Schools and university labs teach robot programming by having students send a small robot through a maze. A seller of teaching equipment wants to list a small two-wheeled micromouse robot in its catalogue. Students program it in Linux on a Raspberry Pi 3 Model B, which the schools already know.

The robot must see walls ahead and on both sides, keep count of its own travel, and turn on the spot in a corridor. Students must be able to stop the wheels while the computer runs on, change the battery without tools, and see how the robot is built. School maze floors are assembled from panels that never lie quite flat. Robots get picked up, leaned on and driven into walls.

| Subject | Target or limit |
|---|---|
| Volume | 300 a year |
| Works cost | €250 at most, without computer and battery |
| Maze | cells of 180 mm; walls 12 mm thick, 50 mm high |
| Turning on the spot | within a 150 mm circle |
| Height | 95 mm at most |
| Mass with battery | 850 g at most |
| Speed | 0.38 m/s |
| Travel per count | 0.5 mm at most |
| Supply | 11.1 V nominal, 20 W |
| Running time per charge | 0.3 h |
| Floor joints | steps of 0.5 mm |
| Change of slope between panels | 4° |
| Handling | 70 N down on the nose with the body held, no lasting bend |
| Surroundings | indoors, 10 to 35 °C |
| Computer | 85 x 56 mm; four 2.75 mm holes on 58 x 49 mm; 2 x 20 header at 2.54 mm; 5 V, 2.5 A |

# The design

**What the maze asks**

The corridor is 180 - 12 = 168 mm wide, so a 150 mm turning circle leaves 9 mm a side. Everything must therefore gather round the middle of the axle. Positions below count from the floor under that point.

Drive load: reaching 0.38 m/s within half a cell needs 0.38² / (2 x 0.09) = 0.8 m/s². At the 850 g limit that is 0.68 N, small for any motor. The count matters more than the torque.

**Counting travel without encoders**

| Choice | Taken | Rejected, and why |
|---|---|---|
| Drive | stepper motors, wheel on the shaft | geared DC motors with encoders: 1° of gear play is 0.45 mm at a 25.5 mm radius, most of the 0.5 mm allowed, and encoders cost money |
| Stepping | half steps, 400 a turn | full steps: 160 / 200 = 0.80 mm each |
| Motor length | 34 mm, 215 g | 40 mm, typically 280 g: the robot would weigh about 890 g |
| Battery | on edge behind the motors | flat in its own layer: 18 mm more height, about 102 mm |

The wheels are 51 mm across, so a half step is 160 / 400 = 0.40 mm. The motors are 42 mm square, which puts their undersides 4.5 mm above the ground. The floor plate's top is at 3.9 mm. A 49 mm wheel would push the motor into it.

**Torque, grip and bearings**

At 850 g a wheel needs 0.68 x 0.0255 / 2 = 0.009 N m. The motor gives 0.10 N m running and 0.17 N m at its peak. With a friction of 0.7 the tyre slips at 4.2 x 0.7 x 0.0255 = 0.075 N m, so a blocked wheel slips before its motor loses steps. The computer sees neither, and students must correct with the wall sensors.

There is no reducer and no separate wheel bearing. The 4.2 N on a wheel acts 11.5 mm outside the motor face, against the 28 N usual for such a motor. A boss on the wheel stops against the front bearing's inner ring, which turns with it, and so sets the 92.5 mm track.

**Two motors back to back**

The side plates stand 69.6 mm apart inside and the motors take 68 mm. The second motor cannot enter along its shaft, so each 22 mm pilot drops into a 22.3 mm slot that is open at the top.

One bridge across both side plates could carry the main board, but it would have to fit over two bends at once. I use two separate angles instead. Each lies on its motor and against its side plate, under the upper motor screws. The main board's holes over the right-hand angle are slots 4.1 mm long, which take up what the bends are out.

**A floor plate that is also skid and bumper**

With the nose pushed down and the body held, the plate bends at its 66 mm neck between the wheel bays: 70 x 39.4 = 2,760 N mm. In 1.5 mm sheet that gives 111 MPa, against a typical yield of 193 MPa for 5052-H32 and about 160 MPa at the bottom of its grade. In 1.2 mm sheet it would be 174 MPa, too much for the weakest sheet.

The nose reaches 61 mm ahead and its arc runs about 1 mm outside the sensor lamps, so the plate meets a wall first.

A film strip under the plate runs 2.3 mm above the ground, from 60 mm ahead to 50.3 mm behind the axle. The robot rocks 2.2° forward and 2.6° back. That sum, 4.8°, is also the change of slope it can bridge. On 48 mm wheels the strip would run at 0.8 mm and the robot would bridge only 1.7°. The price is that the beams swing 15 mm on a wall one cell away as the robot rocks from end to end. With the tail down, the upper beam meets that wall at 37 + 8 = 45 mm, still below its top.

**Seeing walls below 50 mm**

Four red lamps lie on the sensor board with a phototransistor under each. The beams run about 37 and 29 mm above the floor. The outer pair looks 6° off straight ahead, the inner pair 54° to the sides. The board's rear edge steps forward at both ends and clears the tyres by 1 mm.

**Stack, supply and cables**

The main board lies at 52.5 mm, 1.5 mm above the tyres. The computer stands on 12 mm spacers above it, and a narrow bridge board joins the two 40-pin headers. The bridge stays lower than the tops of the USB sockets, so it adds no height and replaces a ribbon cable.

The main bought parts are motors, drivers, computer, battery, switches, sensors, connectors and screws. One toggle switches everything and a second only the motors. A 3.15 A fuse protects the supply, and a 3 A converter feeds the computer.

Each motor has six wires. They hang in a loop under the sensor board, rise through a 20 x 10 mm window in the main board, and plug in on its top.

**Materials and processes at 300 a year**

| Piece | Material | Process | What it asks of the shape |
|---|---|---|---|
| Chassis, decks | aluminium 5052-H32 | laser cut, bent | one thickness a piece, 1.5 mm for the chassis and 1.2 mm for the decks; reliefs at the chassis bends |
| Wheels | aluminium 6061-T6 | turned, then milled | rim and bore in one chucking |
| Tyres | natural rubber | moulded | parting line off the tread |
| Glide pad | PET film, 0.1 mm | die cut | flat, rounded corners |
| Posts, spacers | acetal | turned, tapped | plain 5.5 mm rod |
| Battery cradle | ABS | filament printed | 45° lips, no supports |
| Three boards | FR4 | etched, populated | 1.6 mm throughout |

Only the tyre needs a mould, and a simple one.

**Order of assembly, and service**

1. Fit studs, glide pad and battery cradle to the chassis.
2. Drop in the motors, fit their lower screws and plug in their leads.
3. Fit posts and sensor board, then the decks with the upper motor screws.
4. Push on the wheels, tighten their set screws through the rims, then glue on the tyres, which cover those holes.
5. Fit the main board, draw the motor plugs up through the window and plug them in.
6. Add computer, bridge board and battery.

An angled key inside the wheel's dish reaches the set screw later. The battery slides out to the right past a sprung catch, once unplugged, and clears the tyre by 1.3 mm; this takes no tools. No cover hides how the robot is built.

**Check against the brief**

| Target | Verdict |
|---|---|
| 300 a year | met: one simple mould and one cutting die, otherwise general machines |
| Cost €250 | not costed; served by open-loop steppers, no reducer, and sheet, turned and printed pieces |
| Maze walls | beams at 45 mm at most on a flat floor, below 50 mm: met; missed where the floor falls 4° from the axle on, as a wall one cell away then tops out at 50 - 13 = 37 mm: the lamps' aim or the reading distance must be set for this; range to be tested |
| Circle 150 mm | met: 134 mm, set by the main board's 67 mm tail |
| Height 95 mm | met: 84 mm |
| Mass 850 g | met: 760 g |
| Speed 0.38 m/s | met: 2.4 turns/s x 160 mm |
| Count 0.5 mm | met: 0.40 mm |
| 11.1 V, 20 W, 0.3 h | time met by calculation: 11.1 Wh / 20 W = 0.55 h, and 0.37 h at the 2.7 A drawn at most; that is 30 W, so 20 W is not shown: the mean draw is to be measured, and the motor current lowered if it is higher; to be tested |
| Joints 0.5 mm | forwards at steady speed the battery's weight keeps the tail down, so the nose rides 5.0 mm up and clears; missed in reverse and in turns across a joint, where the tail's flat corners catch, so the floor plate's edges behind the wheels must be turned up into ramps, their height to be found by trial and the battery's way out and its catch kept clear of them; hard braking to be tested |
| Slope change 4° | met by calculation: 2.2 + 2.6 = 4.8°; to be tested |
| 70 N on the nose | met by calculation: 111 MPa, against about 160 MPa for sheet at the bottom of its grade; to be tested |
| 10 to 35 °C | to be tested: the drivers have no heat sinks, and need them on their tabs if they run too hot |
| Computer | met: hole pattern and header; 5 V supply rated 3 A, to be tested |

Other weak spots:
- The memory card sits behind the drivers, so changing it means lifting off the computer.
- The board only warns of a low battery, so the pack must have its own cut-off.
- The motor screws are reached only with the wheels off.
- In reverse the main board's tail, 67 mm behind the axle, meets a wall before the chassis does: with the tail down it dips to 49.4 mm, just under the wall's top. It must be cut back until the chassis strikes first.

The model that follows is still without the ramps at the tail, and its main board is not yet cut back. Next:
1. Cut back the main board's tail, draw the ramps, and check that the battery and its catch clear them. Set the lamps' aim or the reading distance for a floor that falls 4°.
2. Try a sample on 4° joints, on 0.5 mm steps in reverse and in turns, and with 70 N on its nose.
3. Hold the release until step 1, which answers the missed targets, is done, all three trials and the table's other tests have passed, and the cost has been worked out.

design.py (build123d, millimetres) builds the pieces and their assembly, and ends with product, the parts list, where each made piece names the folder of its shop programs. Its other words: bodies: what moves as one, the first standing still; joins: how the copies of a body hold; joints: a tree, each at 0 in the pose drawn; holds_by: the pair that keeps a setting, or hand, or load; rolls: how it runs on the floor; cables: drawn only; order: each copy with the way it comes from, and how far; show: about six seconds of the product at work; along: threaded on before the wire is fixed; limbs: a latch, tab or flap that bends as part of its piece; yearly: how many are made in a year; spec: the ratings, loads, sizes and flows of such a product; drives: what moves each axis. Part 1 of 2:

FILE: design.py
"""A two-wheeled stepper maze robot with a Linux computer.

x runs to the robot's left, y to its rear, z up; the origin lies on the floor under the middle of the axle.
"""
import math

from build123d import *


# ---- wheels
TYRE_D, TYRE_W, TYRE_EDGE, TYRE_STRETCH, TRACK = 51, 7, 0.5, 0.8, 92.5
AXLE_Z, TYRE_FREE_D = TYRE_D / 2, 50.3
RIM_D, RIM_BORE, WHEEL_W, WEB_T, WEB_FILLET, RIM_CHAMFER = 47, 43.5, 8.5, 1.5, 1, 0.3
LIP_D, LIP_W, BOSS_D, BOSS_FILLET = 48, 0.5, 7, 0.5  # the tyre's shoulder, and the hub's stop
WHEEL_X = (TRACK - TYRE_W) / 2 - LIP_W
HUB_D, HUB_CHAMFER, BORE_CHAMFER = 10, 1, 0.3
WEB_HOLE_R, WEB_HOLE_D, WEB_SMALL_D, WEB_HOLES = 12, 11.5, 2, 4
SET_SCREW_D, SET_SCREW_L, SET_SCREW_AT, KEY_HOLE_D, WHEEL_ANGLE = 3, 3, 4.7, 4, -62

# ---- motor, NEMA 17: 42 square, four M3 on 31, pilot 22 x 2, shaft 5
MOTOR_W, MOTOR_HOLES, PILOT_D, PILOT_H, SHAFT_D, SHAFT_L = 42, 31, 22, 2, 5, 16
MOTOR_L, FRONT_CAP_L, STATOR_L, CAP_CORNER, STATOR_CORNER = 34, 8.5, 16, 4, 5.5
SHAFT_FLAT, FLAT_L, MOTOR_TAP_DEPTH, TIE_SCREW_L, TIE_HEAD_H = 2, 12, 4.5, 26, 2.5
STATOR_BORE, YOKE_R, POLE_W, POLES, POLE_TEETH, COIL_END = 26, 18, 4, 8, 6, 3.5
ROTOR_D, ROTOR_TEETH, CUP_L, MAGNET_D, MAGNET_L = 25.8, 50, 7.2, 20, 2
BEARING_D, BEARING_W, FRONT_BEARING_Z, REAR_BEARING_Z, WAVE_T = 16, 5, -4.5, -32, 0.6  # 625ZZ
STATOR_Z = (-FRONT_CAP_L - STATOR_L, -FRONT_CAP_L)
MOTOR_SOCKET_Z, MOTOR_SOCKET_Y = -28.5, -20

# ---- chassis and deck
SHEET_T, DECK_T, BEND_R, RELIEF_W = 1.5, 1.2, 1.2, 1.2
BEND_OUT = BEND_R + SHEET_T
CHASSIS_Z, HALF_W = 2.4, 50
FLOOR_TOP = CHASSIS_Z + SHEET_T
SKID_NOSE_Y, SKID_CORNER_Y, BAY_FRONT_Y, BAY_REAR_Y = -61, -39.5, -22.2, 23
TAIL_CORNER_Y, TAIL_Y, TAIL_X = 42, 51.7, 40
SIDE_X, SIDE_TOP, SLOT_W = 36.3, 45, 22.3
MOTOR_X = SIDE_X - SHEET_T
BOSS_L = WHEEL_X - (MOTOR_X + FRONT_BEARING_Z + BEARING_W)
WALL_Y, WALL_W, WALL_TOP = 53, 63, 24.5
M3_CLEAR, M25, M25_CLEAR, M25_CORE = 3.4, 2.5, 2.7, 2.05
DECK_Z = AXLE_Z + MOTOR_W / 2
DECK_LEG_Z, DECK_HOLE_D, EAR_W, SUPPORT_X, SUPPORT_Y = 36.5, 3.8, 12, 17, 21
SUPPORTS = [(x, y) for y in (-SUPPORT_Y, SUPPORT_Y) for x in (SUPPORT_X, -SUPPORT_X)]
STANDOFF_D, STANDOFF_L, STUD_L = 4.2, 6, 8
GLIDE_W, GLIDE_R, GLIDE_T, GLIDE_Y = 24, 4, 0.1, (SKID_NOSE_Y + 1, WALL_Y - BEND_OUT)
GLIDE_L = GLIDE_Y[1] - GLIDE_Y[0]

# ---- the stack of boards
BOARD_T, POST_D, POST_L, SPACER_L, POST_CHAMFER = 1.6, 5.5, 28, 12, 0.3
POST_TAP, TAP_MOUTH, TAP_RUN_OUT = 7.6, 1, 1.5
POSTS = [(-24.5, -27.5), (24.5, -27.5)]
SENSOR_Z = FLOOR_TOP + POST_L
SENSOR_TOP = SENSOR_Z + BOARD_T
MAIN_Z = DECK_Z + STANDOFF_L
MAIN_TOP = MAIN_Z + BOARD_T
NOSE_Y, NOSE_CORNER_Y, MAIN_TAIL_R = -58, -37, 67
SENSOR_REAR_Y = -24.2
SENSOR_STEP = (40, -25.7)  # way for the tyres
SENSOR_NOTCH = (17.5, -30)  # way for the motor leads
LEAD_WINDOW, LEAD_WINDOW_Y, LEAD_WINDOW_R = (20, 10), -25, 2  # the motor plugs come up through the main board
SUPPORT_SLOT = 4.1  # the main board's right screws stand in slots, which take up the bends' tolerance
SPARE_HOLES, SPARE_HOLE_D = [(-30, -46), (30, -46)], 3.2
BRIDGE_X, BRIDGE_Y, BRIDGE_NOTCH = (-36.2, -20.2), (-35, 53), (-28.6, 38.5)

# ---- computer, Raspberry Pi B form: 85 x 56, holes 2.75 on 58 x 49, header 2 x 20 at 2.54
PI_L, PI_W, PI_T, PI_HOLE_D, PI_EDGE, PI_HOLE_PITCH, PI_FRONT_Y = 85, 56, 1.4, 2.75, 3.5, (58, 49), -29
PI_TOP = MAIN_TOP + SPACER_L + PI_T
PI_HOLES = [(PI_EDGE + i * PI_HOLE_PITCH[0], PI_EDGE + j * PI_HOLE_PITCH[1]) for i in (0, 1) for j in (0, 1)]
PI_HEADER = (PI_EDGE + PI_HOLE_PITCH[0] / 2, PI_W - PI_EDGE)
USB_U, USB_VS, USB_W, USB_H = (68.5, 86), (29, 47), 13.1, 15.6
LAN_U, LAN_V, LAN_W, LAN_H = (65.9, 87.2), 10.25, 16, 13.4
HDMI_U, POWER_U, AUDIO_U, FLAT_CABLE_SOCKETS = 31.7, 10.8, 53.5, [(4, 27.7), (44.5, 11.5)]
HDMI_W, HDMI_H, POWER_W, POWER_H, SHELL_T = 15, 6.3, 7.5, 2.7, 0.4
FLAT_CABLE_WAYS, CHIP_LEADS, CHIP_PITCH, RESET_HOLES = 15, 16, 0.5, [(59.9, 48.2), (62.4, 48.2)]
PI_CHIPS = [(26.2, 31, 14, 14, 1.2), (59, 33.7, 8.6, 8.6, 1), (10.1, 17.7, 4, 4, 1.8), (14.4, 7.7, 4.4, 4.4, 2.2), (6.5, 9.6, 3, 3.6, 1.1),
            (14.9, 14.1, 3, 3, 0.8), (60.6, 43.8, 1.6, 2.9, 1.1), (54.9, 43.8, 1.4, 2.9, 1), (20.5, 8.7, 1.6, 2.9, 1), (19.3, 2.8, 2.9, 1.5, 1),
            (24.5, 12.8, 1.4, 2.2, 0.8), (43.3, 34.3, 1.6, 2, 0.8), (19, 14.4, 1.2, 1.6, 0.6), (8, 13.4, 1.2, 2, 0.7), (63.3, 26.5, 1.2, 1.6, 0.6)]
PI_CAPACITORS = [(66.3, 49.8, 2, 3.2, 1.6), (66.8, 26.4, 1.8, 3.2, 1.6), (65.3, 21.5, 3.2, 1.8, 1.6), (16.6, 18.3, 2, 1.3, 1.2), (11.3, 12.8, 2, 1.3, 1.2),
                 (14.2, 18.5, 1.3, 2, 1.2), (5.6, 13.4, 1.3, 2, 1.2)]
PI_SMALL_PARTS = [(47.2, 38.9), (43, 37.6), (44.9, 28.8), (50.5, 28.1), (39.8, 27.3), (36.6, 29.6), (38, 33), (12.6, 48), (9.4, 47.2), (49.5, 41), (51, 37),
                  (47.5, 35), (46.5, 31.5), (41, 31), (39.5, 36.5), (42, 41), (52, 32.5), (48, 26), (57.5, 41), (53, 40.5), (35.5, 24), (22, 12), (22, 4.5),
                  (18, 10.5), (61.5, 23.5), (59.5, 18.5), (56, 26.5), (43, 25.5), (32, 40.5)]

# ---- headers at 2.54
PITCH, PIN_W, PIN_HOLE, TAIL_D, TAIL_L, HEADER_H, SOCKET_H, SOCKET_DEPTH, PIN_H = 2.54, 0.64, 1.0, 0.9, 3, 2.5, 8.5, 7, 8.5
SOLDER_D, SOLDER_H = 1.7, 0.9
GPIO_ROWS, SENSOR_ROWS, GRIP = 20, 4, 0.02  # the spring contacts are drawn as holes so much tighter than their pins
BRIDGE_Z = PI_TOP + HEADER_H + SOCKET_H
RISER_PIN_H = PI_TOP + PIN_H - MAIN_TOP
SENSOR_PIN_H = MAIN_Z - SENSOR_TOP - 3
SENSOR_HEADERS = [(-37, -39.5), (37, -39.5)]


def on_computer(u, v):
    """A point of the computer's board in the robot's plan."""
    return PI_W / 2 - v, PI_FRONT_Y + u


SPACERS = [on_computer(*hole) for hole in PI_HOLES]
BRIDGE_HOLES = [at for at in SPACERS if at[0] < 0]
GPIO_AT = on_computer(*PI_HEADER)
RISER_AT = (GPIO_AT[0] - 3 * PITCH, GPIO_AT[1])

# ---- parts on the main board
DRIVERS = [(-17, -34), (17, -34)]  # ZIP 23: 31 x 16 x 4.8, leads at 1.27 staggered by 4.5, holes at 24.4
DRIVER_W, DRIVER_H, DRIVER_T, DRIVER_LIFT, DRIVER_BACK, DRIVER_SHOULDER, DRIVER_NECK = 31, 16, 4.8, 3.4, 2.45, 9.9, 16.4
TAB_T, TAB_HOLES, TAB_HOLE_Z, TAB_HOLE_D, LEADS, LEAD_PITCH, LEAD_STAGGER = 1.7, 24.4, 13, 3.2, 23, 1.27, 4.5
EJECTOR_MARKS = [(0, 16.5), (-12.7, 6.3), (12.7, 6.3)]
DRIVER_LEADS = [((k - LEADS // 2) * LEAD_PITCH, 0 if k % 2 else -LEAD_STAGGER) for k in range(LEADS)]
BUTTON_PITCH, BUTTON_W, BUTTON_H = 17, 6.2, 3.5
BUTTONS = [(40, -20.7 + k * BUTTON_PITCH) for k in range(3)]
TRIMMER_AT, BUZZER_AT, BUZZER_W, CAPACITOR_AT = (42.5, 22.7), (20.3, 11), 12, (0, -45.2)
LAMPS = [(-23, -49.3), (-7, -54.2), (7, -54.2), (23, -49.3)]
TOGGLES = [(39.5, 36.8), (47, 36.8)]  # main power, motor power
TOGGLE_W, TOGGLE_L, TOGGLE_H, BUSH_D, BUSH_TOP, PIVOT_Z, LEVER_L, LEVER_THROW = 5.1, 9.8, 10, 5, 15.6, 12.5, 11.5, 12
TOGGLE_PINS = [(0, k * PITCH) for k in (-1, 0, 1)]
TOGGLE_LEGS = [(0, side * (TOGGLE_L - 0.4) / 2) for side in (-1, 1)]
MOTOR_SOCKETS = [(-8, -6), (8, -6)]  # JST PH, six ways at 2.0, side entry; on top of the board, under the computer
PH_PITCH, PH_WAYS, PH_PLUG, PH_SOCKET_H, PH_FLOOR, PH_HOLE = 2, 6, (12.8, 3.4, 6.9), 6, 1.5, 0.8
PH_PINS = [((k - (PH_WAYS - 1) / 2) * PH_PITCH, 0) for k in range(PH_WAYS)]
POWER_SOCKET_AT = (-41, 34.5)  # XT30, two poles at 5.0
XT_BODY, XT_SOCKET_H, XT_FLOOR, XT_PLUG_H, XT_HOLE, XT_PINS = (5.2, 10.2), 8, 2.5, 12.5, 2, [(0, -2.5), (0, 2.5)]

# ---- wall sensors: the lamp's flange, and its aim from straight ahead; T-1 3/4 lamps above, TO-18 receivers below
SENSORS = [(-45.6, -31.4, -6), (-9.3, -52.2, -54), (9.3, -52.2, 54), (45.6, -31.4, 6)]
BEAM_OFF, EMITTER_LEAD_Y, RECEIVER_LEAD_Y, OPTO_LEAD_D, OPTO_HOLE = 3.2, 3.6, 1, 0.6, 0.8

# ---- battery
BATTERY, BATTERY_Y = (70, 18, 35), 26.8
CRADLE_T, CRADLE_PLAY, CRADLE_LIP, CRADLE_LEAD_IN, END_STOP = 2, 0.4, 3.4, 1, (14, 14)
CATCH_H, CATCH_SLIT, CATCH_ROOT_R, HOOK, HOOK_LAND, HOOK_ANGLE, THUMB_TAB, CATCH_SWING = 30, 1, 3, 3, 1.5, 30, 4, 6
CRADLE_SCREW_XS, CRADLE_SCREW_Z, CRADLE_RIB, CRADLE_PILOT = (5, 25), 10.5, (8, 11), (2.2, 5.3)
BATTERY_Z = FLOOR_TOP + CRADLE_T

STANDING = (Align.CENTER, Align.CENTER, Align.MIN)
CUT = Mode.SUBTRACT


def about(middle, width):
    return middle - width / 2, middle + width / 2


def block(x, y, z, mode=Mode.ADD):
    """A box between three pairs of limits, in the part that is being built."""
    with Locations((sum(x) / 2, sum(y) / 2, min(z))):
        Box(abs(x[1] - x[0]), abs(y[1] - y[0]), abs(z[1] - z[0]), align=STANDING, mode=mode)


def rounds(d, z, places=((0, 0),), mode=Mode.ADD):
    """Upright cylinders between two heights, in the part that is being built."""
    with Locations(*[(x, y, min(z)) for x, y in places]):
        Cylinder(d / 2, abs(z[1] - z[0]), align=STANDING, mode=mode)


def posts(size, z, places, mode=Mode.ADD):
    """Upright square pins between two heights, in the part that is being built."""
    with Locations(*[(x, y, min(z)) for x, y in places]):
        Box(*size, abs(z[1] - z[0]), align=STANDING, mode=mode)


def pips(d, y, places, mode=Mode.ADD):
    """Lying cylinders between two depths, at places (x, z), in the part that is being built."""
    with Locations(Plane.XZ):
        rounds(d, (-y[0], -y[1]), places, mode)


def corners(sketch, *points):
    return [sketch.vertices().sort_by_distance((x, y, 0))[0] for x, y in points]


def both_sides(*points):
    return [(side * x, y) for x, y in points for side in (-1, 1)]


def moved(places, at, angle=0):
    """Points of a part's own plan, turned and set down on a board."""
    c, s = math.cos(math.radians(angle)), math.sin(math.radians(angle))
    return [(at[0] + x * c - y * s, at[1] + x * s + y * c) for x, y in places]


def header_pins(rows):
    """Pins 1, 2, 3 ... of a double row that runs along y; pin 1 is at the front, on the robot's left."""
    return [(side * PITCH / 2, (k - (rows - 1) / 2) * PITCH) for k in range(rows) for side in (1, -1)]


def lead_pair(y):
    return [(-PITCH / 2, y), (PITCH / 2, y)]


# ================================================================ chassis and deck
def bend_section(at, angle, sheet=SHEET_T):
    """A quarter ring about a bend's centre, which starts at the angle."""
    with BuildSketch() as ring:
        with Locations(Location(at, angle)):
            Circle(BEND_R + sheet)
            Circle(BEND_R, mode=CUT)
            Rectangle(BEND_R + sheet, BEND_R + sheet, align=Align.MIN, mode=Mode.INTERSECT)
    return ring.sketch


def floor_sketch():
    """The skid plate, up to the lines where side plates and rear wall start to bend; it is rated for a push of 70 N down on the nose."""
    side, wall, tail_r = SIDE_X - BEND_OUT, WALL_Y - BEND_OUT, math.hypot(HALF_W, TAIL_CORNER_Y)
    wall_x, motor_y = WALL_W / 2, MOTOR_W / 2
    with BuildSketch() as floor:
        with BuildLine():
            ThreePointArc((-HALF_W, SKID_CORNER_Y), (0, SKID_NOSE_Y), (HALF_W, SKID_CORNER_Y))
            for s in (-1, 1):
                Polyline([(s * x, y) for x, y in ((HALF_W, SKID_CORNER_Y), (HALF_W, BAY_FRONT_Y), (side, BAY_FRONT_Y), (side, BAY_REAR_Y),
                                                  (HALF_W, BAY_REAR_Y), (HALF_W, TAIL_CORNER_Y))])
                RadiusArc((s * HALF_W, TAIL_CORNER_Y), (s * TAIL_X, TAIL_Y), -s * tail_r)
                Polyline([(s * x, y) for x, y in ((TAIL_X, TAIL_Y), (wall_x + RELIEF_W, TAIL_Y), (wall_x + RELIEF_W, wall))])
            Line((-wall_x - RELIEF_W, wall), (wall_x + RELIEF_W, wall))
        make_face()
        fillet(corners(floor, *both_sides((HALF_W, SKID_CORNER_Y), (HALF_W, BAY_FRONT_Y), (HALF_W, TAIL_CORNER_Y), (TAIL_X, TAIL_Y))), 1.5)
        fillet(corners(floor, *both_sides((HALF_W, BAY_REAR_Y))), 3)
        # round-ended bend reliefs
        for a, b in ((BAY_FRONT_Y, -motor_y), (motor_y, BAY_REAR_Y)):
            with Locations(*both_sides((side, (a + b) / 2))):
                Circle((b - a) / 2, mode=CUT)
        with Locations(*both_sides((wall_x + RELIEF_W / 2, wall))):
            Circle(RELIEF_W / 2, mode=CUT)
        with Locations(*POSTS):
            Circle(M25 / 2, mode=CUT)  # clinch studs
    return floor.sketch


def side_plate_sketch():
    """A motor mount about the axle, NEMA 17; the pilot drops into the slot from above."""
    foot, top = CHASSIS_Z + BEND_OUT - AXLE_Z, SIDE_TOP - AXLE_Z
    with BuildSketch() as plate:
        with Locations((0, (foot + top) / 2)):
            Rectangle(MOTOR_W, top - foot)
        with Locations((0, top / 2)):
            Rectangle(SLOT_W, top, mode=CUT)
        Circle(SLOT_W / 2, mode=CUT)
        fillet(plate.vertices().group_by(Axis.Y)[-1], 2)
        with GridLocations(MOTOR_HOLES, MOTOR_HOLES, 2, 2):
            Circle(M3_CLEAR / 2, mode=CUT)
    return plate.sketch


def rear_wall_sketch():
    """The battery bay's wall; its heights count from the floor."""
    foot = CHASSIS_Z + BEND_OUT
    with BuildSketch() as wall:
        with Locations((0, (foot + WALL_TOP) / 2)):
            Rectangle(WALL_W, WALL_TOP - foot)
        fillet(wall.vertices().group_by(Axis.Y)[-1], 2)
        with Locations(*[(x, CRADLE_SCREW_Z) for x in CRADLE_SCREW_XS]):
            Circle(M3_CLEAR / 2, mode=CUT)  # the battery cradle's screws
    return wall.sketch


def make_chassis():
    with BuildPart() as chassis:
        extrude(floor_sketch(), SHEET_T, dir=(0, 0, 1))
        for s in (-1, 1):
            extrude(Plane.XZ * bend_section((s * (SIDE_X - BEND_OUT), BEND_OUT), -135 + 45 * s), MOTOR_W / 2, both=True)
            extrude(Plane.YZ.offset(s * MOTOR_X) * Pos(0, AXLE_Z - CHASSIS_Z) * side_plate_sketch(), SHEET_T, dir=(s, 0, 0))
        extrude(Plane.YZ * bend_section((WALL_Y - BEND_OUT, BEND_OUT), -90), WALL_W / 2, both=True)
        extrude(Plane.XZ.offset(-WALL_Y) * Pos(0, -CHASSIS_Z) * rear_wall_sketch(), SHEET_T, dir=(0, -1, 0))
    return chassis.part


def deck_sketch():
    """The left deck's top, with an ear for each of its two standoffs."""
    with BuildSketch() as top:
        with Locations((SUPPORT_X, 0)):
            Rectangle(SIDE_X - BEND_R - SUPPORT_X, MOTOR_W, align=(Align.MIN, Align.CENTER))
            SlotCenterToCenter(2 * SUPPORT_Y, EAR_W, rotation=90)
        fillet(corners(top, *[(SUPPORT_X + EAR_W / 2, y) for y in about(0, MOTOR_W)]), 1.5)
        with Locations(*[at for at in SUPPORTS if at[0] > 0]):
            Circle(STANDOFF_D / 2, mode=CUT)
    return top.sketch


def deck_leg_sketch():
    """The leg about the axle: it takes the motor's upper screws with play enough for the bend, and clears the pilot."""
    foot, top = DECK_LEG_Z - AXLE_Z, DECK_Z - BEND_R - AXLE_Z
    with BuildSketch() as leg:
        with Locations((0, (foot + top) / 2)):
            Rectangle(MOTOR_W, top - foot)
        fillet(leg.vertices().group_by(Axis.Y)[0], 2)
        Circle(PILOT_D / 2 + 1, mode=CUT)
        with Locations(*both_sides((MOTOR_HOLES / 2, MOTOR_HOLES / 2))):
            Circle(DECK_HOLE_D / 2, mode=CUT)
    return leg.sketch


def make_deck():
    # an angle on each side carries the main board: it lies on its motor and against its side plate, and nothing fits across two bends
    with BuildPart() as deck:
        extrude(deck_sketch(), DECK_T, dir=(0, 0, 1))
        extrude(Plane.XZ * bend_section((SIDE_X - BEND_R, -BEND_R), 0, DECK_T), MOTOR_W / 2, both=True)
        extrude(Plane.YZ.offset(SIDE_X) * Pos(0, AXLE_Z - DECK_Z) * deck_leg_sketch(), DECK_T, dir=(1, 0, 0))
    return deck.part


def make_glide_pad():
    # self-adhesive film in one length from nose to tail, so that no edge across it meets a joint in the floor
    with BuildPart() as pad:
        with BuildSketch():
            RectangleRounded(GLIDE_L, GLIDE_W, GLIDE_R)
        extrude(amount=GLIDE_T)
    return pad.part


TAPPED_END = ((M25_CORE, POST_TAP + TAP_RUN_OUT), (M25, POST_TAP), (M25_CLEAR, TAP_MOUTH))  # core, thread, and a mouth that clears a stud's plain shank


def make_front_post():
    with BuildPart() as post:
        rounds(POST_D, (0, POST_L))
        chamfer(post.edges().filter_by(GeomType.CIRCLE), POST_CHAMFER)
        for d, depth in TAPPED_END:
            rounds(d, (0, depth), mode=CUT)
            rounds(d, (POST_L - depth, POST_L), mode=CUT)
    return post.part


def make_computer_spacer():
    with BuildPart() as spacer:
        rounds(POST_D, (0, SPACER_L))
        chamfer(spacer.edges().filter_by(GeomType.CIRCLE), POST_CHAMFER)
        rounds(M25, (0, SPACER_L), mode=CUT)  # tapped through, for a screw from each end
    return spacer.part


# ================================================================ wheels
def make_wheel():
    """Its axis is z, the web's inner face z = 0; the set screw lies along x, and the rim's key hole marks it.

    The boss stops on the inner ring of the motor's front bearing, which turns with it, and so sets the track.
    """
    with BuildPart() as wheel:
        with BuildSketch(Plane.XZ) as section:
            Polygon((SHAFT_D / 2, -BOSS_L), (BOSS_D / 2, -BOSS_L), (BOSS_D / 2, 0), (LIP_D / 2, 0), (LIP_D / 2, LIP_W), (RIM_D / 2, LIP_W),
                    (RIM_D / 2, WHEEL_W), (RIM_BORE / 2, WHEEL_W), (RIM_BORE / 2, WEB_T), (HUB_D / 2, WEB_T), (HUB_D / 2, WHEEL_W),
                    (SHAFT_D / 2, WHEEL_W), align=None)
            fillet(corners(section, (RIM_BORE / 2, WEB_T), (HUB_D / 2, WEB_T)), WEB_FILLET)
            fillet(corners(section, (BOSS_D / 2, 0)), BOSS_FILLET)
            chamfer(corners(section, (RIM_D / 2, WHEEL_W), (RIM_BORE / 2, WHEEL_W)), RIM_CHAMFER)
            chamfer(corners(section, (SHAFT_D / 2, -BOSS_L), (SHAFT_D / 2, WHEEL_W)), BORE_CHAMFER)  # bore 5 H7, for the NEMA 17 shaft
            chamfer(corners(section, (HUB_D / 2, WHEEL_W)), HUB_CHAMFER)
        revolve(axis=Axis.Z)
        with PolarLocations(WEB_HOLE_R, WEB_HOLES):
            Hole(WEB_HOLE_D / 2)
        with PolarLocations(WEB_HOLE_R, WEB_HOLES, 180 / WEB_HOLES):
            Hole(WEB_SMALL_D / 2)
        with Locations(Plane.YZ * Pos(0, SET_SCREW_AT)):
            rounds(SET_SCREW_D, (0, HUB_D), mode=CUT)  # set screw
            rounds(KEY_HOLE_D, (RIM_BORE / 2 - 1, RIM_D), mode=CUT)  # way for drill, tap and driver; later an angled key fits inside the dish
    return wheel.part


def make_tyre():
    """70 Shore A, moulded small: stretched on the rim, it grows to the running size. It is pushed against the lip and glued."""
    # drawn as it leaves the mould
    with BuildPart() as tyre:
        rounds(TYRE_FREE_D, about(0, TYRE_W))
        fillet(tyre.edges().filter_by(GeomType.CIRCLE), TYRE_EDGE)
        rounds(RIM_D - TYRE_STRETCH, about(0, TYRE_W), mode=CUT)
    return tyre.part


# ================================================================ stepper motor, bought: face at z = 0, shaft along z, socket toward -y
MOTOR_SCREWS = both_sides((MOTOR_HOLES / 2, -MOTOR_HOLES / 2), (MOTOR_HOLES / 2, MOTOR_HOLES / 2))


def motor_outline(corner):
    with BuildSketch() as outline:
        Rectangle(MOTOR_W, MOTOR_W)
        chamfer(outline.vertices(), corner)
    return outline.sketch


def octagon(across_flats, bore=0):
    with BuildSketch() as ring:
        RegularPolygon(across_flats / 2, POLES, major_radius=False, rotation=180 / POLES)
        if bore:
            Circle(bore / 2, mode=CUT)
    return ring.sketch


def make_motor_front_cap():
    with BuildPart() as cap:
        extrude(motor_outline(CAP_CORNER), FRONT_CAP_L, dir=(0, 0, -1))
        chamfer(cap.edges().group_by(Axis.Z)[-1], 0.6)
        rounds(PILOT_D, (0, PILOT_H))
        chamfer(cap.edges().sort_by(Axis.Z)[-1], 0.3)
        extrude(Pos(0, 0, -FRONT_CAP_L) * octagon(2 * YOKE_R + 2), COIL_END + 2, dir=(0, 0, 1), mode=CUT)
        rounds(BEARING_D + 4, (FRONT_BEARING_Z, 0))
        rounds(BEARING_D, (FRONT_BEARING_Z, FRONT_BEARING_Z + BEARING_W), mode=CUT)
        rounds(10, (0, PILOT_H), mode=CUT)
        rounds(3, (-FRONT_CAP_L, 0), MOTOR_SCREWS, CUT)
    return cap.part


def make_motor_rear_cap():
    with BuildPart() as cap:
        extrude(Pos(0, 0, -MOTOR_L) * motor_outline(CAP_CORNER), MOTOR_L + STATOR_Z[0], dir=(0, 0, 1))
        chamfer(cap.edges().group_by(Axis.Z)[0], 0.6)
        extrude(Pos(0, 0, STATOR_Z[0]) * octagon(2 * YOKE_R + 2), 8, dir=(0, 0, -1), mode=CUT)
        rounds(BEARING_D + 4, (-MOTOR_L, REAR_BEARING_Z + BEARING_W))
        rounds(BEARING_D, (REAR_BEARING_Z - WAVE_T, STATOR_Z[0]), mode=CUT)
        rounds(8, (-MOTOR_L, REAR_BEARING_Z), mode=CUT)
        block(about(0, PH_PLUG[0] + 2), (-MOTOR_W / 2, -YOKE_R), (STATOR_Z[0] - 8, STATOR_Z[0]), CUT)
        rounds(3.2, (-MOTOR_L, STATOR_Z[0]), MOTOR_SCREWS, CUT)
        rounds(5.8, (-MOTOR_L, TIE_HEAD_H - MOTOR_L), MOTOR_SCREWS, CUT)
    return cap.part


def make_motor_stator():
    # the stack of laminations: eight poles of six teeth
    shoe_r, teeth = STATOR_BORE / 2 + 1.4, POLES * POLE_TEETH
    with BuildPart() as stator:
        with BuildSketch(Plane.XY.offset(STATOR_Z[0])):
            add(motor_outline(STATOR_CORNER))
            add(octagon(2 * YOKE_R, 2 * shoe_r), mode=CUT)
            with PolarLocations((shoe_r + YOKE_R) / 2, POLES):
                Rectangle(YOKE_R - shoe_r + 1, POLE_W)
            Circle(STATOR_BORE / 2, mode=CUT)
            with PolarLocations(STATOR_BORE / 2, teeth):
                Rectangle(1.2, 0.8, mode=CUT)
            with PolarLocations(shoe_r, POLES, 180 / POLES):
                Rectangle(3, 0.8, mode=CUT)
            with Locations(*MOTOR_SCREWS):
                Circle(1.6, mode=CUT)
        extrude(amount=STATOR_L)
    return stator.part


def make_motor_insulators():
    with BuildPart() as insulators:
        for z, way in zip(STATOR_Z, (-1, 1)):
            with BuildSketch(Plane.XY.offset(z)):
                add(octagon(2 * YOKE_R + 1.2))
                add(octagon(2 * YOKE_R), mode=CUT)
                with PolarLocations(STATOR_BORE / 2 + 1.2, POLES):
                    Rectangle(0.6, 8)
            extrude(amount=way * (COIL_END + 0.5))
    return insulators.part


def make_motor_coils():
    with BuildPart() as coils:
        with BuildSketch(*[Plane.YZ.rotated((0, 0, k * 360 / POLES)).offset(STATOR_BORE / 2 + 1.6) for k in range(POLES)]):
            with Locations((0, sum(STATOR_Z) / 2)):
                RectangleRounded(POLE_W + 2 * COIL_END, STATOR_L + 2 * COIL_END, COIL_END)
                Rectangle(POLE_W, STATOR_L, mode=CUT)
        extrude(amount=3.2)
    return coils.part


def make_motor_terminal_board():
    with BuildPart() as board:
        block(about(0, PH_PLUG[0] + 2), (MOTOR_SOCKET_Y - PH_SOCKET_H, 2 - YOKE_R), (STATOR_Z[0] - 8, MOTOR_SOCKET_Z - PH_PLUG[1] / 2 - 0.6))
    return board.part


def make_motor_tie_screws():
    head = TIE_HEAD_H - MOTOR_L
    with BuildPart() as screws:
        rounds(3, (head, head + TIE_SCREW_L), MOTOR_SCREWS)
        rounds(5.4, (head - 2, head), MOTOR_SCREWS)
        for recess in ((2.8, 0.6), (0.6, 2.8)):
            posts(recess, (head - 2, head - 0.8), MOTOR_SCREWS, CUT)
    return screws.part


def make_motor_bearing_outer():
    # with its shields
    with BuildPart() as ring:
        rounds(BEARING_D, (0, BEARING_W))
        rounds(13, (0, BEARING_W), mode=CUT)
        for z in ((0.2, 0.5), (BEARING_W - 0.5, BEARING_W - 0.2)):
            rounds(13, z)
        rounds(8.1, (0, BEARING_W), mode=CUT)
    return ring.part


def make_motor_bearing_inner():
    # with its balls
    with BuildPart() as ring:
        rounds(8, (0, BEARING_W))
        with Locations((0, 0, BEARING_W / 2)), PolarLocations(5.15, 7):
            Sphere(1.3)
        rounds(SHAFT_D, (0, BEARING_W), mode=CUT)
    return ring.part


def make_motor_wave_washer():
    # three waves of 0.2 strip, 1.5 high when free; it preloads the rear bearing
    strip, points = 0.2, 24
    rise = (WAVE_T - strip) / 2
    rims = [[(r * math.cos(a), r * math.sin(a), rise * (1 + math.cos(3 * a)) - WAVE_T) for a in (2 * math.pi * k / points for k in range(points))]
            for r in (6.6, BEARING_D / 2 - 0.2)]
    with BuildPart() as washer:
        extrude(Face.make_surface_from_curves(*[Edge.make_spline(rim, periodic=True) for rim in rims]), strip, dir=(0, 0, 1))
    return washer.part


def make_motor_rotor():
    """Shaft, spacers and two toothed cups half a pitch apart; the flat looks along x."""
    middle = sum(STATOR_Z) / 2
    with BuildPart() as rotor:
        rounds(SHAFT_D, (REAR_BEARING_Z, SHAFT_L))
        chamfer(rotor.edges().sort_by(Axis.Z)[-1], 0.3)
        block((SHAFT_FLAT, SHAFT_D), about(0, SHAFT_D), (SHAFT_L - FLAT_L, SHAFT_L - 1.5), CUT)
        rounds(7.5, (REAR_BEARING_Z + BEARING_W, FRONT_BEARING_Z))
        for way, turn in ((1, 0), (-1, 180 / ROTOR_TEETH)):
            with BuildSketch(Plane.XY.offset(middle + way * 0.3)):
                Circle(ROTOR_D / 2)
                with PolarLocations(ROTOR_D / 2, ROTOR_TEETH, turn):
                    Rectangle(1.4, 0.8, mode=CUT)
            extrude(amount=way * CUP_L)
        rounds(MAGNET_D, about(middle, MAGNET_L), mode=CUT)
        rounds(SHAFT_D, about(middle, MAGNET_L))
    return rotor.part


def make_motor_magnet():
    with BuildPart() as magnet:
        rounds(MAGNET_D, about(sum(STATOR_Z) / 2, MAGNET_L))
        rounds(SHAFT_D, about(sum(STATOR_Z) / 2, MAGNET_L), mode=CUT)
    return magnet.part


# ================================================================ plugs, headers and sockets, bought: they stand on z = 0
def make_motor_socket():
    """JST PH shroud, with the slot for the plug's key."""
    with BuildPart() as socket:
        block(about(0, PH_PLUG[0] + 1.2), about(0, PH_PLUG[1] + 1.2), (0, PH_SOCKET_H))
        block(about(0, PH_PLUG[0]), about(0, PH_PLUG[1]), (PH_FLOOR, PH_SOCKET_H), CUT)
        block(about(0, 6), (0, PH_PLUG[1]), (PH_FLOOR, PH_SOCKET_H), CUT)
        rounds(0.6, (0, PH_SOCKET_H - 1), PH_PINS)
    return socket.part


DRIVE_AXIS_Z, DRIVE_BACK = PH_PLUG[1] / 2 + 0.6, 0.3
DRIVE_MOUTH = Location((0, -DRIVE_BACK, DRIVE_AXIS_Z), (90, 0, 0))


def make_drive_socket():
    """The same shroud lying on the board, open toward -y; its tails stand on y = 0."""
    with BuildPart() as socket:
        add(DRIVE_MOUTH * make_motor_socket())
        block(about(0, PH_PLUG[0] + 1.2), (-DRIVE_BACK, 1.3), (0, DRIVE_AXIS_Z))
        rounds(0.6, (-TAIL_L, 0), PH_PINS)
    return socket.part


def make_motor_plug():
    with BuildPart() as plug:
        block(about(0, PH_PLUG[0]), about(0, PH_PLUG[1]), (0, PH_PLUG[2]))
        block(about(0, 5.8), (0, PH_PLUG[1] / 2 + 0.6), (0, PH_PLUG[2]))
        block(about(0, PH_PLUG[0] + 1), about(0, PH_PLUG[1]), (PH_PLUG[2] - 1, PH_PLUG[2]))
        rounds(0.6 - GRIP, (0, PH_SOCKET_H - PH_FLOOR), PH_PINS, CUT)
        posts((1.6, 1.8), (PH_PLUG[2] - 1.5, PH_PLUG[2]), PH_PINS, CUT)
    return plug.part


def xt_outline(wall):
    """XT30: one end is bevelled, so that it goes in one way only."""
    with BuildSketch() as outline:
        Rectangle(XT_BODY[0] - 2 * wall, XT_BODY[1] - 2 * wall)
        chamfer(outline.vertices().group_by(Axis.Y)[0], 1.2)
    return outline.sketch


def make_power_socket():
    with BuildPart() as socket:
        extrude(xt_outline(0), XT_SOCKET_H, dir=(0, 0, 1))
        extrude(Pos(0, 0, XT_FLOOR) * xt_outline(0.6), XT_SOCKET_H, dir=(0, 0, 1), mode=CUT)
        rounds(XT_HOLE - 0.2, (-TAIL_L, XT_SOCKET_H - 1), XT_PINS)
    return socket.part


def make_battery_plug():
    nose = XT_SOCKET_H - XT_FLOOR
    with BuildPart() as plug:
        extrude(xt_outline(0.6), nose, dir=(0, 0, 1))
        extrude(Pos(0, 0, nose) * xt_outline(0), XT_PLUG_H - nose, dir=(0, 0, 1))
        rounds(XT_HOLE - 0.2 - GRIP, (0, nose), XT_PINS, CUT)
        rounds(2.6, (XT_PLUG_H - 2, XT_PLUG_H), XT_PINS, CUT)
    return plug.part


def make_header(rows):
    with BuildPart() as strip:
        with GridLocations(0, PITCH, 1, rows):
            Box(2 * PITCH, PITCH - 0.3, HEADER_H, align=STANDING)
        Box(2 * PITCH - 0.6, rows * PITCH - 0.3, HEADER_H, align=STANDING)
        posts((PIN_W - GRIP, PIN_W - GRIP), (0, HEADER_H), header_pins(rows), CUT)
    return strip.part


def make_header_pins(rows, height):
    with BuildPart() as pins:
        posts((PIN_W, PIN_W), (-TAIL_L, height), header_pins(rows))
    return pins.part


def make_socket(rows):
    with BuildPart() as socket:
        Box(2 * PITCH, rows * PITCH, SOCKET_H, align=STANDING)
        posts((PIN_W - GRIP, PIN_W - GRIP), (SOCKET_H - SOCKET_DEPTH, SOCKET_H), header_pins(rows), CUT)
        rounds(TAIL_D - GRIP, (0, SOCKET_H - SOCKET_DEPTH), header_pins(rows), CUT)
    return socket.part


def make_socket_tails(rows):
    with BuildPart() as tails:
        rounds(TAIL_D, (0.5 - TAIL_L, SOCKET_H - SOCKET_DEPTH), header_pins(rows))
        with Locations(*[(x, y, 0.5 - TAIL_L) for x, y in header_pins(rows)]):
            Cone(TAIL_D / 2, 0.2, 0.5, align=STANDING, rotation=(180, 0, 0))
    return tails.part


def make_solder_joints(rows):
    """The fillets round a socket's tails, on the board's far side."""
    with BuildPart() as joints:
        with Locations(*header_pins(rows)):
            Cone(SOLDER_D / 2, PIN_HOLE / 2, SOLDER_H, align=STANDING)
        rounds(TAIL_D, (0, SOLDER_H), header_pins(rows), CUT)
    return joints.part


# ================================================================ circuit boards, bare: underside at z = 0
def main_board_sketch():
    corner_y = math.sqrt(MAIN_TAIL_R ** 2 - HALF_W ** 2)
    with BuildSketch() as outline:
        with BuildLine():
            ThreePointArc((-HALF_W, NOSE_CORNER_Y), (0, NOSE_Y), (HALF_W, NOSE_CORNER_Y))
            ThreePointArc((-HALF_W, corner_y), (0, MAIN_TAIL_R), (HALF_W, corner_y))
            for s in (-1, 1):
                Line((s * HALF_W, NOSE_CORNER_Y), (s * HALF_W, corner_y))
        make_face()
        with Locations((0, LEAD_WINDOW_Y)):
            RectangleRounded(*LEAD_WINDOW, LEAD_WINDOW_R, mode=CUT)
    return outline.sketch


def make_main_board():
    with BuildPart() as board:
        extrude(main_board_sketch(), BOARD_T, dir=(0, 0, 1))
        with BuildSketch():
            with Locations(*[at for at in SUPPORTS if at[0] < 0]):
                SlotOverall(SUPPORT_SLOT, M25_CLEAR)
        extrude(amount=BOARD_T, mode=CUT)
        rounds(M25_CLEAR, (0, BOARD_T), [at for at in SUPPORTS if at[0] > 0], CUT)
        for d, pattern, places in ((M25_CLEAR, [(0, 0)], SPACERS), (SPARE_HOLE_D, [(0, 0)], SPARE_HOLES), (PIN_HOLE, DRIVER_LEADS, DRIVERS),
                                   (PIN_HOLE, header_pins(SENSOR_ROWS), SENSOR_HEADERS), (PIN_HOLE, header_pins(GPIO_ROWS), [RISER_AT]),
                                   (PIN_HOLE, TOGGLE_PINS + TOGGLE_LEGS, TOGGLES), (PH_HOLE, PH_PINS, MOTOR_SOCKETS), (XT_HOLE, XT_PINS, [POWER_SOCKET_AT])):
            rounds(d, (0, BOARD_T), [hole for at in places for hole in moved(pattern, at)], CUT)
    return board.part


def sensor_board_sketch():
    (notch_x, notch_y), (step_x, step_y) = SENSOR_NOTCH, SENSOR_STEP
    with BuildSketch() as outline:
        with BuildLine():
            ThreePointArc((-HALF_W, NOSE_CORNER_Y), (0, NOSE_Y), (HALF_W, NOSE_CORNER_Y))
            Polyline((HALF_W, NOSE_CORNER_Y), (HALF_W, step_y), (step_x, step_y), (step_x, SENSOR_REAR_Y), (notch_x, SENSOR_REAR_Y), (notch_x, notch_y),
                     (-notch_x, notch_y), (-notch_x, SENSOR_REAR_Y), (-step_x, SENSOR_REAR_Y), (-step_x, step_y), (-HALF_W, step_y), (-HALF_W, NOSE_CORNER_Y))
        make_face()
        fillet(corners(outline, *both_sides(SENSOR_NOTCH, (notch_x, SENSOR_REAR_Y))), 1.5)
        fillet(corners(outline, *both_sides(SENSOR_STEP)), 1)
    return outline.sketch


def make_sensor_board():
    with BuildPart() as board:
        extrude(sensor_board_sketch(), BOARD_T, dir=(0, 0, 1))
        rounds(M25_CLEAR, (0, BOARD_T), POSTS, CUT)
        rounds(PIN_HOLE, (0, BOARD_T), [hole for at in SENSOR_HEADERS for hole in moved(header_pins(SENSOR_ROWS), at)], CUT)
        leads = lead_pair(EMITTER_LEAD_Y) + lead_pair(RECEIVER_LEAD_Y)
        rounds(OPTO_HOLE, (0, BOARD_T), [hole for x, y, aim in SENSORS for hole in moved(leads, (x, y), aim)], CUT)
    return board.part


def bridge_board_sketch():
    (x0, x1), (y0, y1), (notch_x, notch_y) = BRIDGE_X, BRIDGE_Y, BRIDGE_NOTCH
    with BuildSketch() as outline:
        Polygon((x0, y0), (x1, y0), (x1, notch_y), (notch_x, notch_y), (notch_x, y1), (x0, y1), align=None)
        fillet(corners(outline, BRIDGE_NOTCH), 1)
    return outline.sketch


def make_bridge_board():
    with BuildPart() as board:
        extrude(bridge_board_sketch(), BOARD_T, dir=(0, 0, 1))
        rounds(M25_CLEAR, (0, BOARD_T), BRIDGE_HOLES, CUT)
        rounds(PIN_HOLE, (0, BOARD_T), [hole for at in (GPIO_AT, RISER_AT) for hole in moved(header_pins(GPIO_ROWS), at)], CUT)
    return board.part


# ================================================================ parts on the boards, bought: they stand on z = 0
def driver_tab_sketch():
    with BuildSketch() as tab:
        with Locations((0, DRIVER_LIFT + DRIVER_H / 2)):
            Rectangle(DRIVER_W - 2, DRIVER_H - 1.2)
        ear = (DRIVER_W - DRIVER_NECK) / 2
        with Locations(*both_sides(((DRIVER_W - ear) / 2, DRIVER_LIFT + (DRIVER_H + DRIVER_SHOULDER) / 2))):
            Rectangle(ear, DRIVER_H - DRIVER_SHOULDER)
        chamfer(corners(tab, *both_sides((DRIVER_W / 2, DRIVER_LIFT + DRIVER_H))), 0.8)
    return tab.sketch


def make_driver_tab():
    with BuildPart() as tab:
        extrude(Plane.XZ.offset(-DRIVER_BACK) * driver_tab_sketch(), TAB_T, dir=(0, -1, 0))
        with Locations(Plane.XZ):
            rounds(TAB_HOLE_D, (-DRIVER_BACK, 0), both_sides((TAB_HOLES / 2, DRIVER_LIFT + TAB_HOLE_Z)), CUT)
    return tab.part


def make_driver():
    shoulder, top = DRIVER_LIFT + DRIVER_SHOULDER, DRIVER_LIFT + DRIVER_H
    with BuildPart() as driver:
        with BuildSketch(Plane.XZ.offset(-DRIVER_BACK)) as face:
            with Locations((0, DRIVER_LIFT)):
                Rectangle(DRIVER_W, DRIVER_SHOULDER, align=(Align.CENTER, Align.MIN))
                Rectangle(DRIVER_NECK, DRIVER_H, align=(Align.CENTER, Align.MIN))
            fillet(corners(face, *both_sides((DRIVER_NECK / 2, shoulder))), 2.5)
        extrude(amount=DRIVER_T)
        chamfer(driver.edges().sort_by_distance((0, DRIVER_BACK - DRIVER_T, top))[0], 1.6)
        extrude(Plane.XZ.offset(-DRIVER_BACK) * driver_tab_sketch(), TAB_T, dir=(0, -1, 0), mode=CUT)
        pips(2, about(DRIVER_BACK - DRIVER_T, 0.2), EJECTOR_MARKS, CUT)
    return driver.part


def make_driver_leads():
    wide, half = 0.7, 0.25
    with BuildPart() as leads:
        posts((wide, 2 * half), (-TAIL_L, DRIVER_LIFT), DRIVER_LEADS[1::2])
        with BuildSketch(*[Plane.YZ.offset(x) for x, _ in DRIVER_LEADS[::2]]):
            Polygon((half, DRIVER_LIFT), (-half, DRIVER_LIFT), (-half, 3), (0.6 - LEAD_STAGGER, 2.6), (-LEAD_STAGGER - half, 1.6), (-LEAD_STAGGER - half, -TAIL_L),
                    (half - LEAD_STAGGER, -TAIL_L), (half - LEAD_STAGGER, 1.4), (0.85 - LEAD_STAGGER, 2.1), (half, 2.55), align=None)
        extrude(amount=wide / 2, both=True)
    return leads.part


def make_button():
    with BuildPart() as base:
        Box(BUTTON_W, BUTTON_W, BUTTON_H - 0.3, align=STANDING)
        fillet(base.edges().filter_by(Axis.Z), 0.4)
        rounds(3.5, (1.8, BUTTON_H), mode=CUT)
        posts((2.6, 0.6), (2.3, BUTTON_H), [(0, y) for y in about(0, BUTTON_W)], CUT)  # seats of the cover's clips
    return base.part


def make_button_cover():
    """The steel cover with its clips, and the four legs."""
    with BuildPart() as cover:
        block(about(0, BUTTON_W), about(0, BUTTON_W), (BUTTON_H - 0.3, BUTTON_H))
        fillet(cover.edges().filter_by(Axis.Z), 0.4)
        rounds(3.5, (0, BUTTON_H), mode=CUT)
        posts((2.6, 0.2), (2.6, BUTTON_H), [(0, y) for y in about(0, BUTTON_W - 0.4)])
        posts((0.9, 0.3), (0, 1.8), both_sides(*[(2.25, s * (BUTTON_W / 2 + 0.15)) for s in (-1, 1)]))
        posts((0.9, 1.3), (0, 0.4), both_sides(*[(2.25, s * (BUTTON_W / 2 + 0.65)) for s in (-1, 1)]))
    return cover.part


def make_button_plunger():
    with BuildPart() as plunger:
        rounds(3.5, (1.8, BUTTON_H + 1.1))
        fillet(plunger.edges().sort_by(Axis.Z)[-1], 0.3)
    return plunger.part


def make_trimmer():
    with BuildPart() as trimmer:
        Box(4.5, 5, 2.3, align=STANDING)
        rounds(3.2, (2, 2.3), mode=CUT)
        rounds(2.6, (2, 2.6))
        block(about(0, 2.6), about(0, 0.5), (2.1, 2.6), CUT)
    return trimmer.part


def make_buzzer():
    with BuildPart() as buzzer:
        Box(BUZZER_W, BUZZER_W, 3, align=STANDING)
        chamfer(buzzer.edges().filter_by(Axis.Z), 0.8)
        block((BUZZER_W / 2 - 1.5, BUZZER_W / 2), about(0, 4), (1.6, 2.4), CUT)  # sound port
    return buzzer.part


def make_toggle():
    with BuildPart() as case:
        block(about(0, TOGGLE_W - 0.5), about(0, TOGGLE_L - 0.8), (0, TOGGLE_H - 0.4))
    return case.part


def make_toggle_frame():
    """Bracket, clips, bushing and terminals."""
    with BuildPart() as frame:
        block(about(0, TOGGLE_W), about(0, TOGGLE_L), (TOGGLE_H - 0.4, TOGGLE_H))
        posts((TOGGLE_W - 0.5, 0.4), (0, TOGGLE_H), TOGGLE_LEGS)
        posts((0.8, 0.4), (-TAIL_L, 0), TOGGLE_LEGS + TOGGLE_PINS)
        for y in about(0, TOGGLE_L):  # a rib and a boss are pressed out of each end
            block(about(0, 0.8), about(y, 0.5), (5, TOGGLE_H - 0.8))
            pips(1.8, about(y, 0.5), [(0, 3.1)])
        clips = both_sides((TOGGLE_W / 2 - 0.125, 0))
        posts((0.25, 6), (3.5, TOGGLE_H), clips)
        posts((0.25, 3.6), (4.6, 6), clips, CUT)
        rounds(BUSH_D, (TOGGLE_H, BUSH_TOP))
        chamfer(frame.edges().sort_by(Axis.Z)[-1], 0.2)
        rounds(3.7, (TOGGLE_H + 0.5, BUSH_TOP), mode=CUT)
    return frame.part


def make_toggle_lever():
    """Its ball is at the origin."""
    with BuildPart() as lever:
        with BuildSketch(Plane.XZ):
            with BuildLine():
                ball = CenterArc((0, 0), 1.8, -90, 143)
                shank = Line(ball @ 1, (1.35, LEVER_L - 0.6))
                tip = RadiusArc(shank @ 1, (0, LEVER_L + 0.75), -1.35)
                Line(tip @ 1, ball @ 0)
            make_face()
        revolve(axis=Axis.Z)
    return lever.part


def lamp_frame():
    """Anvil and post: the leads' ends inside the lamp."""
    with BuildPart() as frame:
        with BuildSketch(Plane.XY.offset(BEAM_OFF)):
            Polygon((-1.6, 0), (-1.6, -4.6), (0.7, -4.6), (0, -2.6), (-0.9, -2), (-0.9, 0), align=None)
            Polygon((0.9, 0), (0.9, -2), (0.5, -2.6), (1.2, -4.6), (1.6, -4.6), (1.6, 0), align=None)
        extrude(amount=OPTO_LEAD_D / 2 + 0.05, both=True)
    return frame.part


def make_emitter():
    """A clear 5 mm lamp that looks along -y; its flange is at y = 0."""
    with BuildPart() as lamp:
        with Locations(Plane.XZ * Pos(0, BEAM_OFF)):
            rounds(5.8, (0, 1))
            rounds(5, (1, 8.6))
        fillet(lamp.edges().sort_by(Axis.Y)[0], 2.45)
        add(lamp_frame(), mode=CUT)
    return lamp.part


def bent_leads(back, start):
    """Two leads that leave a body at y = start and turn down through the board at y = back."""
    with BuildPart() as leads:
        for x, y in lead_pair(back):
            with BuildLine() as way:
                FilletPolyline((x, start, BEAM_OFF), (x, y, BEAM_OFF), (x, y, -TAIL_L + 0.4), radius=1)
            with BuildSketch(Plane((x, start, BEAM_OFF), z_dir=(0, 1, 0))):
                Circle(OPTO_LEAD_D / 2)
            sweep(path=way.wire())
    return leads.part


def make_emitter_leads():
    with BuildPart() as leads:
        add(bent_leads(EMITTER_LEAD_Y, 0))
        add(lamp_frame())
    return leads.part


def make_receiver():
    """A TO-18 can on its leads; it looks along -y."""
    with BuildPart() as can:
        add(bent_leads(RECEIVER_LEAD_Y, -1.3))
        with Locations(Plane.XZ * Pos(0, BEAM_OFF)):
            rounds(5.5, (1.3, 1.7))
            rounds(4.7, (1.7, 7.2))
        fillet(can.edges().sort_by(Axis.Y)[0], 0.3)
        with Locations(Plane.XZ * Pos(0, BEAM_OFF)):
            rounds(3.6, (6.6, 7.2), mode=CUT)
    return can.part


def make_receiver_lens():
    with BuildPart() as lens:
        with Locations(Plane.XZ * Pos(0, BEAM_OFF)):
            rounds(3.6, (6.6, 7.9))
        fillet(lens.edges().sort_by(Axis.Y)[0], 1)
    return lens.part


# ================================================================ computer, bought: x along it from the card's end, top of its board at z = 0
def make_computer():
    with BuildPart() as board:
        block((0, PI_L), (0, PI_W), (-PI_T, 0))
        fillet(board.edges().filter_by(Axis.Z), 3)
        rounds(PI_HOLE_D, (-PI_T, 0), PI_HOLES, CUT)
        rounds(PIN_HOLE, (-PI_T, 0), RESET_HOLES, CUT)
        posts((PIN_W, PIN_W), (-PI_T, 0), moved(header_pins(GPIO_ROWS), PI_HEADER, -90), CUT)
    return board.part

def finger_gap(at, along, outward, long, wide):
    """The cut that lances a tapered spring finger out of a shell; the finger points along the shell's face."""
    with BuildPart() as gap:
        with BuildSketch(Plane(at, along, outward)):
            Trapezoid(wide, long, 84, rotation=-90)
            with Locations((-SHELL_T, 0)):
                Trapezoid(wide - 2 * SHELL_T, long - 2 * SHELL_T, 84, rotation=-90, mode=CUT)
        extrude(amount=-SHELL_T)
    return gap.part


def make_computer_usb_shell():
    """A double USB A socket, about y = 0."""
    (back, mouth), roof, inside = USB_U, (USB_H - SHELL_T, USB_H), about(0, USB_W - 2 * SHELL_T)
    with BuildPart() as shell:
        block(USB_U, about(0, USB_W), (0, USB_H))
        fillet(shell.edges().filter_by(Axis.X).group_by(Axis.Z)[-1], 0.5)
        block(USB_U, inside, (0, roof[0]), CUT)
        block((back, back + SHELL_T), inside, (3.3, roof[0]))
        block((mouth - SHELL_T, mouth), inside, (6.9, 10.1))
        for z in (6, 9, 12):
            block((back - 0.2, back), about(0, 8), about(z, 0.6))  # ribs
        block((mouth, mouth + SHELL_T), about(0, USB_W - 2), (roof[0], USB_H + 0.7))  # flared lips
        for s in (-1, 1):
            side = s * USB_W / 2
            block((mouth, mouth + SHELL_T), (side - s * SHELL_T, side + s * 0.7), (2, USB_H - 1))
            block((back, back + 0.6), about(s * 2.3, 3), (USB_H - 0.6, USB_H), CUT)  # slots in the back cover's fold
            block((back, back + 1.6), about(side, SHELL_T), (3.3, 10))  # the cover's flaps
            pips(1.4, about(side, SHELL_T), [(75.5, 4), (75.5, 12.6), (83.8, 10)], CUT)  # stakes
            add(finger_gap((mouth - 3.3, s * 3, USB_H), (1, 0, 0), (0, 0, 1), 5, 3.4), mode=CUT)
            for z in (4.3, 12.6):
                add(finger_gap((mouth - 4, side, z), (1, 0, 0), (0, s, 0), 5, 2.4), mode=CUT)
    return shell.part


def make_computer_shells():
    """Network socket, video socket, power socket, the band on the audio socket and the card's holder."""
    (back, front), fold = LAN_U, (LAN_H - SHELL_T, LAN_H)
    with BuildPart() as shells:
        block(LAN_U, about(LAN_V, LAN_W), (0, LAN_H))
        fillet(shells.edges().filter_by(Axis.Z), SHELL_T)
        block((front - 14, front), about(LAN_V, 11.8), (4, 11), CUT)
        block((front - 14, front), about(LAN_V, 6.2), (1.4, 4), CUT)
        for u, w, h, v in ((HDMI_U, HDMI_W, HDMI_H, (-1.5, 9)), (POWER_U, POWER_W, POWER_H, (-1.4, 4))):
            for wall, depth, mode in ((0, v[1] - v[0], Mode.ADD), (SHELL_T, v[1] - v[0] - 1.5, CUT)):
                with BuildSketch(Plane.XZ.offset(-v[0])) as mouth:
                    with Locations((u, h / 2)):
                        Rectangle(w - 2 * wall, h - 2 * wall)
                    chamfer(mouth.vertices().group_by(Axis.Y)[0], h / 4)
                extrude(amount=-depth, mode=mode)
        for s in (-1, 1):
            # the network socket's slotted folds, and the seam and stake of its back cover
            side = about(LAN_V + s * LAN_W / 2, 2 * SHELL_T)
            block((back, back + SHELL_T), about(LAN_V + s * 3.7, 5.5), fold, CUT)
            for u in ((back, back + 2.6), (front - 8.3, front - 0.5)):
                block(u, side, fold, CUT)
            block(about(back + 3.1, 0.2), side, (2, 10.7), CUT)
            pips(1, side, [(back + 1.2, 3)], CUT)
            # the video socket's fingers, dimples and legs
            add(finger_gap((HDMI_U + s * 4.3, 1.8, HDMI_H), (0, 1, 0), (0, 0, 1), 4.8, 2.8), mode=CUT)
            add(finger_gap((HDMI_U + s * HDMI_W / 2, 2.3, 4.7), (0, -1, 0), (s, 0, 0), 4.2, 2), mode=CUT)
            rounds(1, (HDMI_H - 0.2, HDMI_H), [(HDMI_U + s * 3.6, 7.3)], CUT)
            posts((SHELL_T, 1.6), (0, 3), [(HDMI_U + s * HDMI_W / 2, v) for v in (1.5, 7.5)])
            # the power socket's latch slots and flared lips
            block(about(POWER_U + s * 2.2, 0.8), about(0.5, 1.6), (POWER_H - SHELL_T, POWER_H), CUT)
            block(about(POWER_U + s * POWER_W / 2, 0.7), (-1.7, -1.4), (1, POWER_H - SHELL_T))
        block(about(POWER_U, 6), (-1.7, -1.4), about(POWER_H, 0.7))
        block(about(AUDIO_U, 7.4), (0.6, 4), (0, 5.9))
        block(about(AUDIO_U, 7), (0.6, 4), (0, 5.6), CUT)
        block(about(AUDIO_U, 3), (4, 6.5), (5.6, 5.9))
        block((1.5, 13.5), about(PI_W / 2, 12), (-PI_T - 1.4, -PI_T))
        block((1.5, 13), about(PI_W / 2, 11 - GRIP), (-PI_T - 1.1, -PI_T - 0.3 - GRIP), CUT)
    return shells.part


def make_computer_leads():
    """Feet of the cable sockets and of the network chip, the capacitors' ends and the audio socket's contacts."""
    chip_u, chip_v, chip_w, *_ = PI_CHIPS[1]
    with BuildPart() as leads:
        with Locations(*[(u - 2, v) for u, v in FLAT_CABLE_SOCKETS]), GridLocations(0, 1, 1, FLAT_CABLE_WAYS):
            Box(1.2, 0.4, 0.5, align=STANDING)
        with Locations((chip_u, chip_v)), PolarLocations(chip_w / 2 + 0.25, 4), GridLocations(0, CHIP_PITCH, 1, CHIP_LEADS):
            Box(0.5, 0.25, 0.3, align=STANDING)
        for u, v, long, wide, high in PI_CAPACITORS:
            if long > wide:
                posts((0.3, wide), (0, high), [(end, v) for end in about(u, long + 0.3)])
            else:
                posts((long, 0.3), (0, high), [(u, end) for end in about(v, wide + 0.3)])
        posts((1, 2.4), (5.6, 5.8), [(AUDIO_U + 2, 11.4), (AUDIO_U - 2, 10.6)])
    return leads.part


def make_computer_chips():
    """Chips, coils, the audio socket, the latches and the sockets' inserts."""
    with BuildPart() as chips:
        for u, v, long, wide, high in PI_CHIPS:
            block(about(u, long), about(v, wide), (0, high))
        block(about(PI_CHIPS[0][0], 12), about(PI_CHIPS[0][1], 12), (-PI_T - 1, -PI_T))  # memory
        block(about(AUDIO_U, 7), (0, 12.6), (0, 5.6))
        block(about(AUDIO_U, 3), (5.5, 11), (4.6, 5.6), CUT)
        with Locations(Plane.XZ * Pos(AUDIO_U, 3)):
            rounds(6, (0, 2.5))
            rounds(3.6, (-9, 2.5), mode=CUT)
        for u, v in FLAT_CABLE_SOCKETS:
            block(about(u, 2.6), about(v, 22), (4.5, 5.5))
            posts((2.6, 0.8), (1.5, 4.5), [(u, v + s * 10.6) for s in (-1, 1)])
        for v in USB_VS:
            block((USB_U[0] + SHELL_T, USB_U[1] - 9), about(v, USB_W - 2 * SHELL_T), (0, USB_H - SHELL_T))
            posts((2, 1.4), (0, 3.3), [(USB_U[0] + SHELL_T, v + y) for y in (-3.5, -1, 1, 3.5)], CUT)  # the leads' channels
            for z in (4.6, 12.8):
                block((USB_U[1] - 9, USB_U[1] - 0.6), about(v, 11), about(z, 1.8))
        block(about(HDMI_U, 11), (-0.5, 7.5), about(3.4, 1.3))
    return chips.part


def make_computer_cable_sockets():
    with BuildPart() as sockets:
        posts((2.8, 20.4), (0, 4.5), FLAT_CABLE_SOCKETS)
    return sockets.part
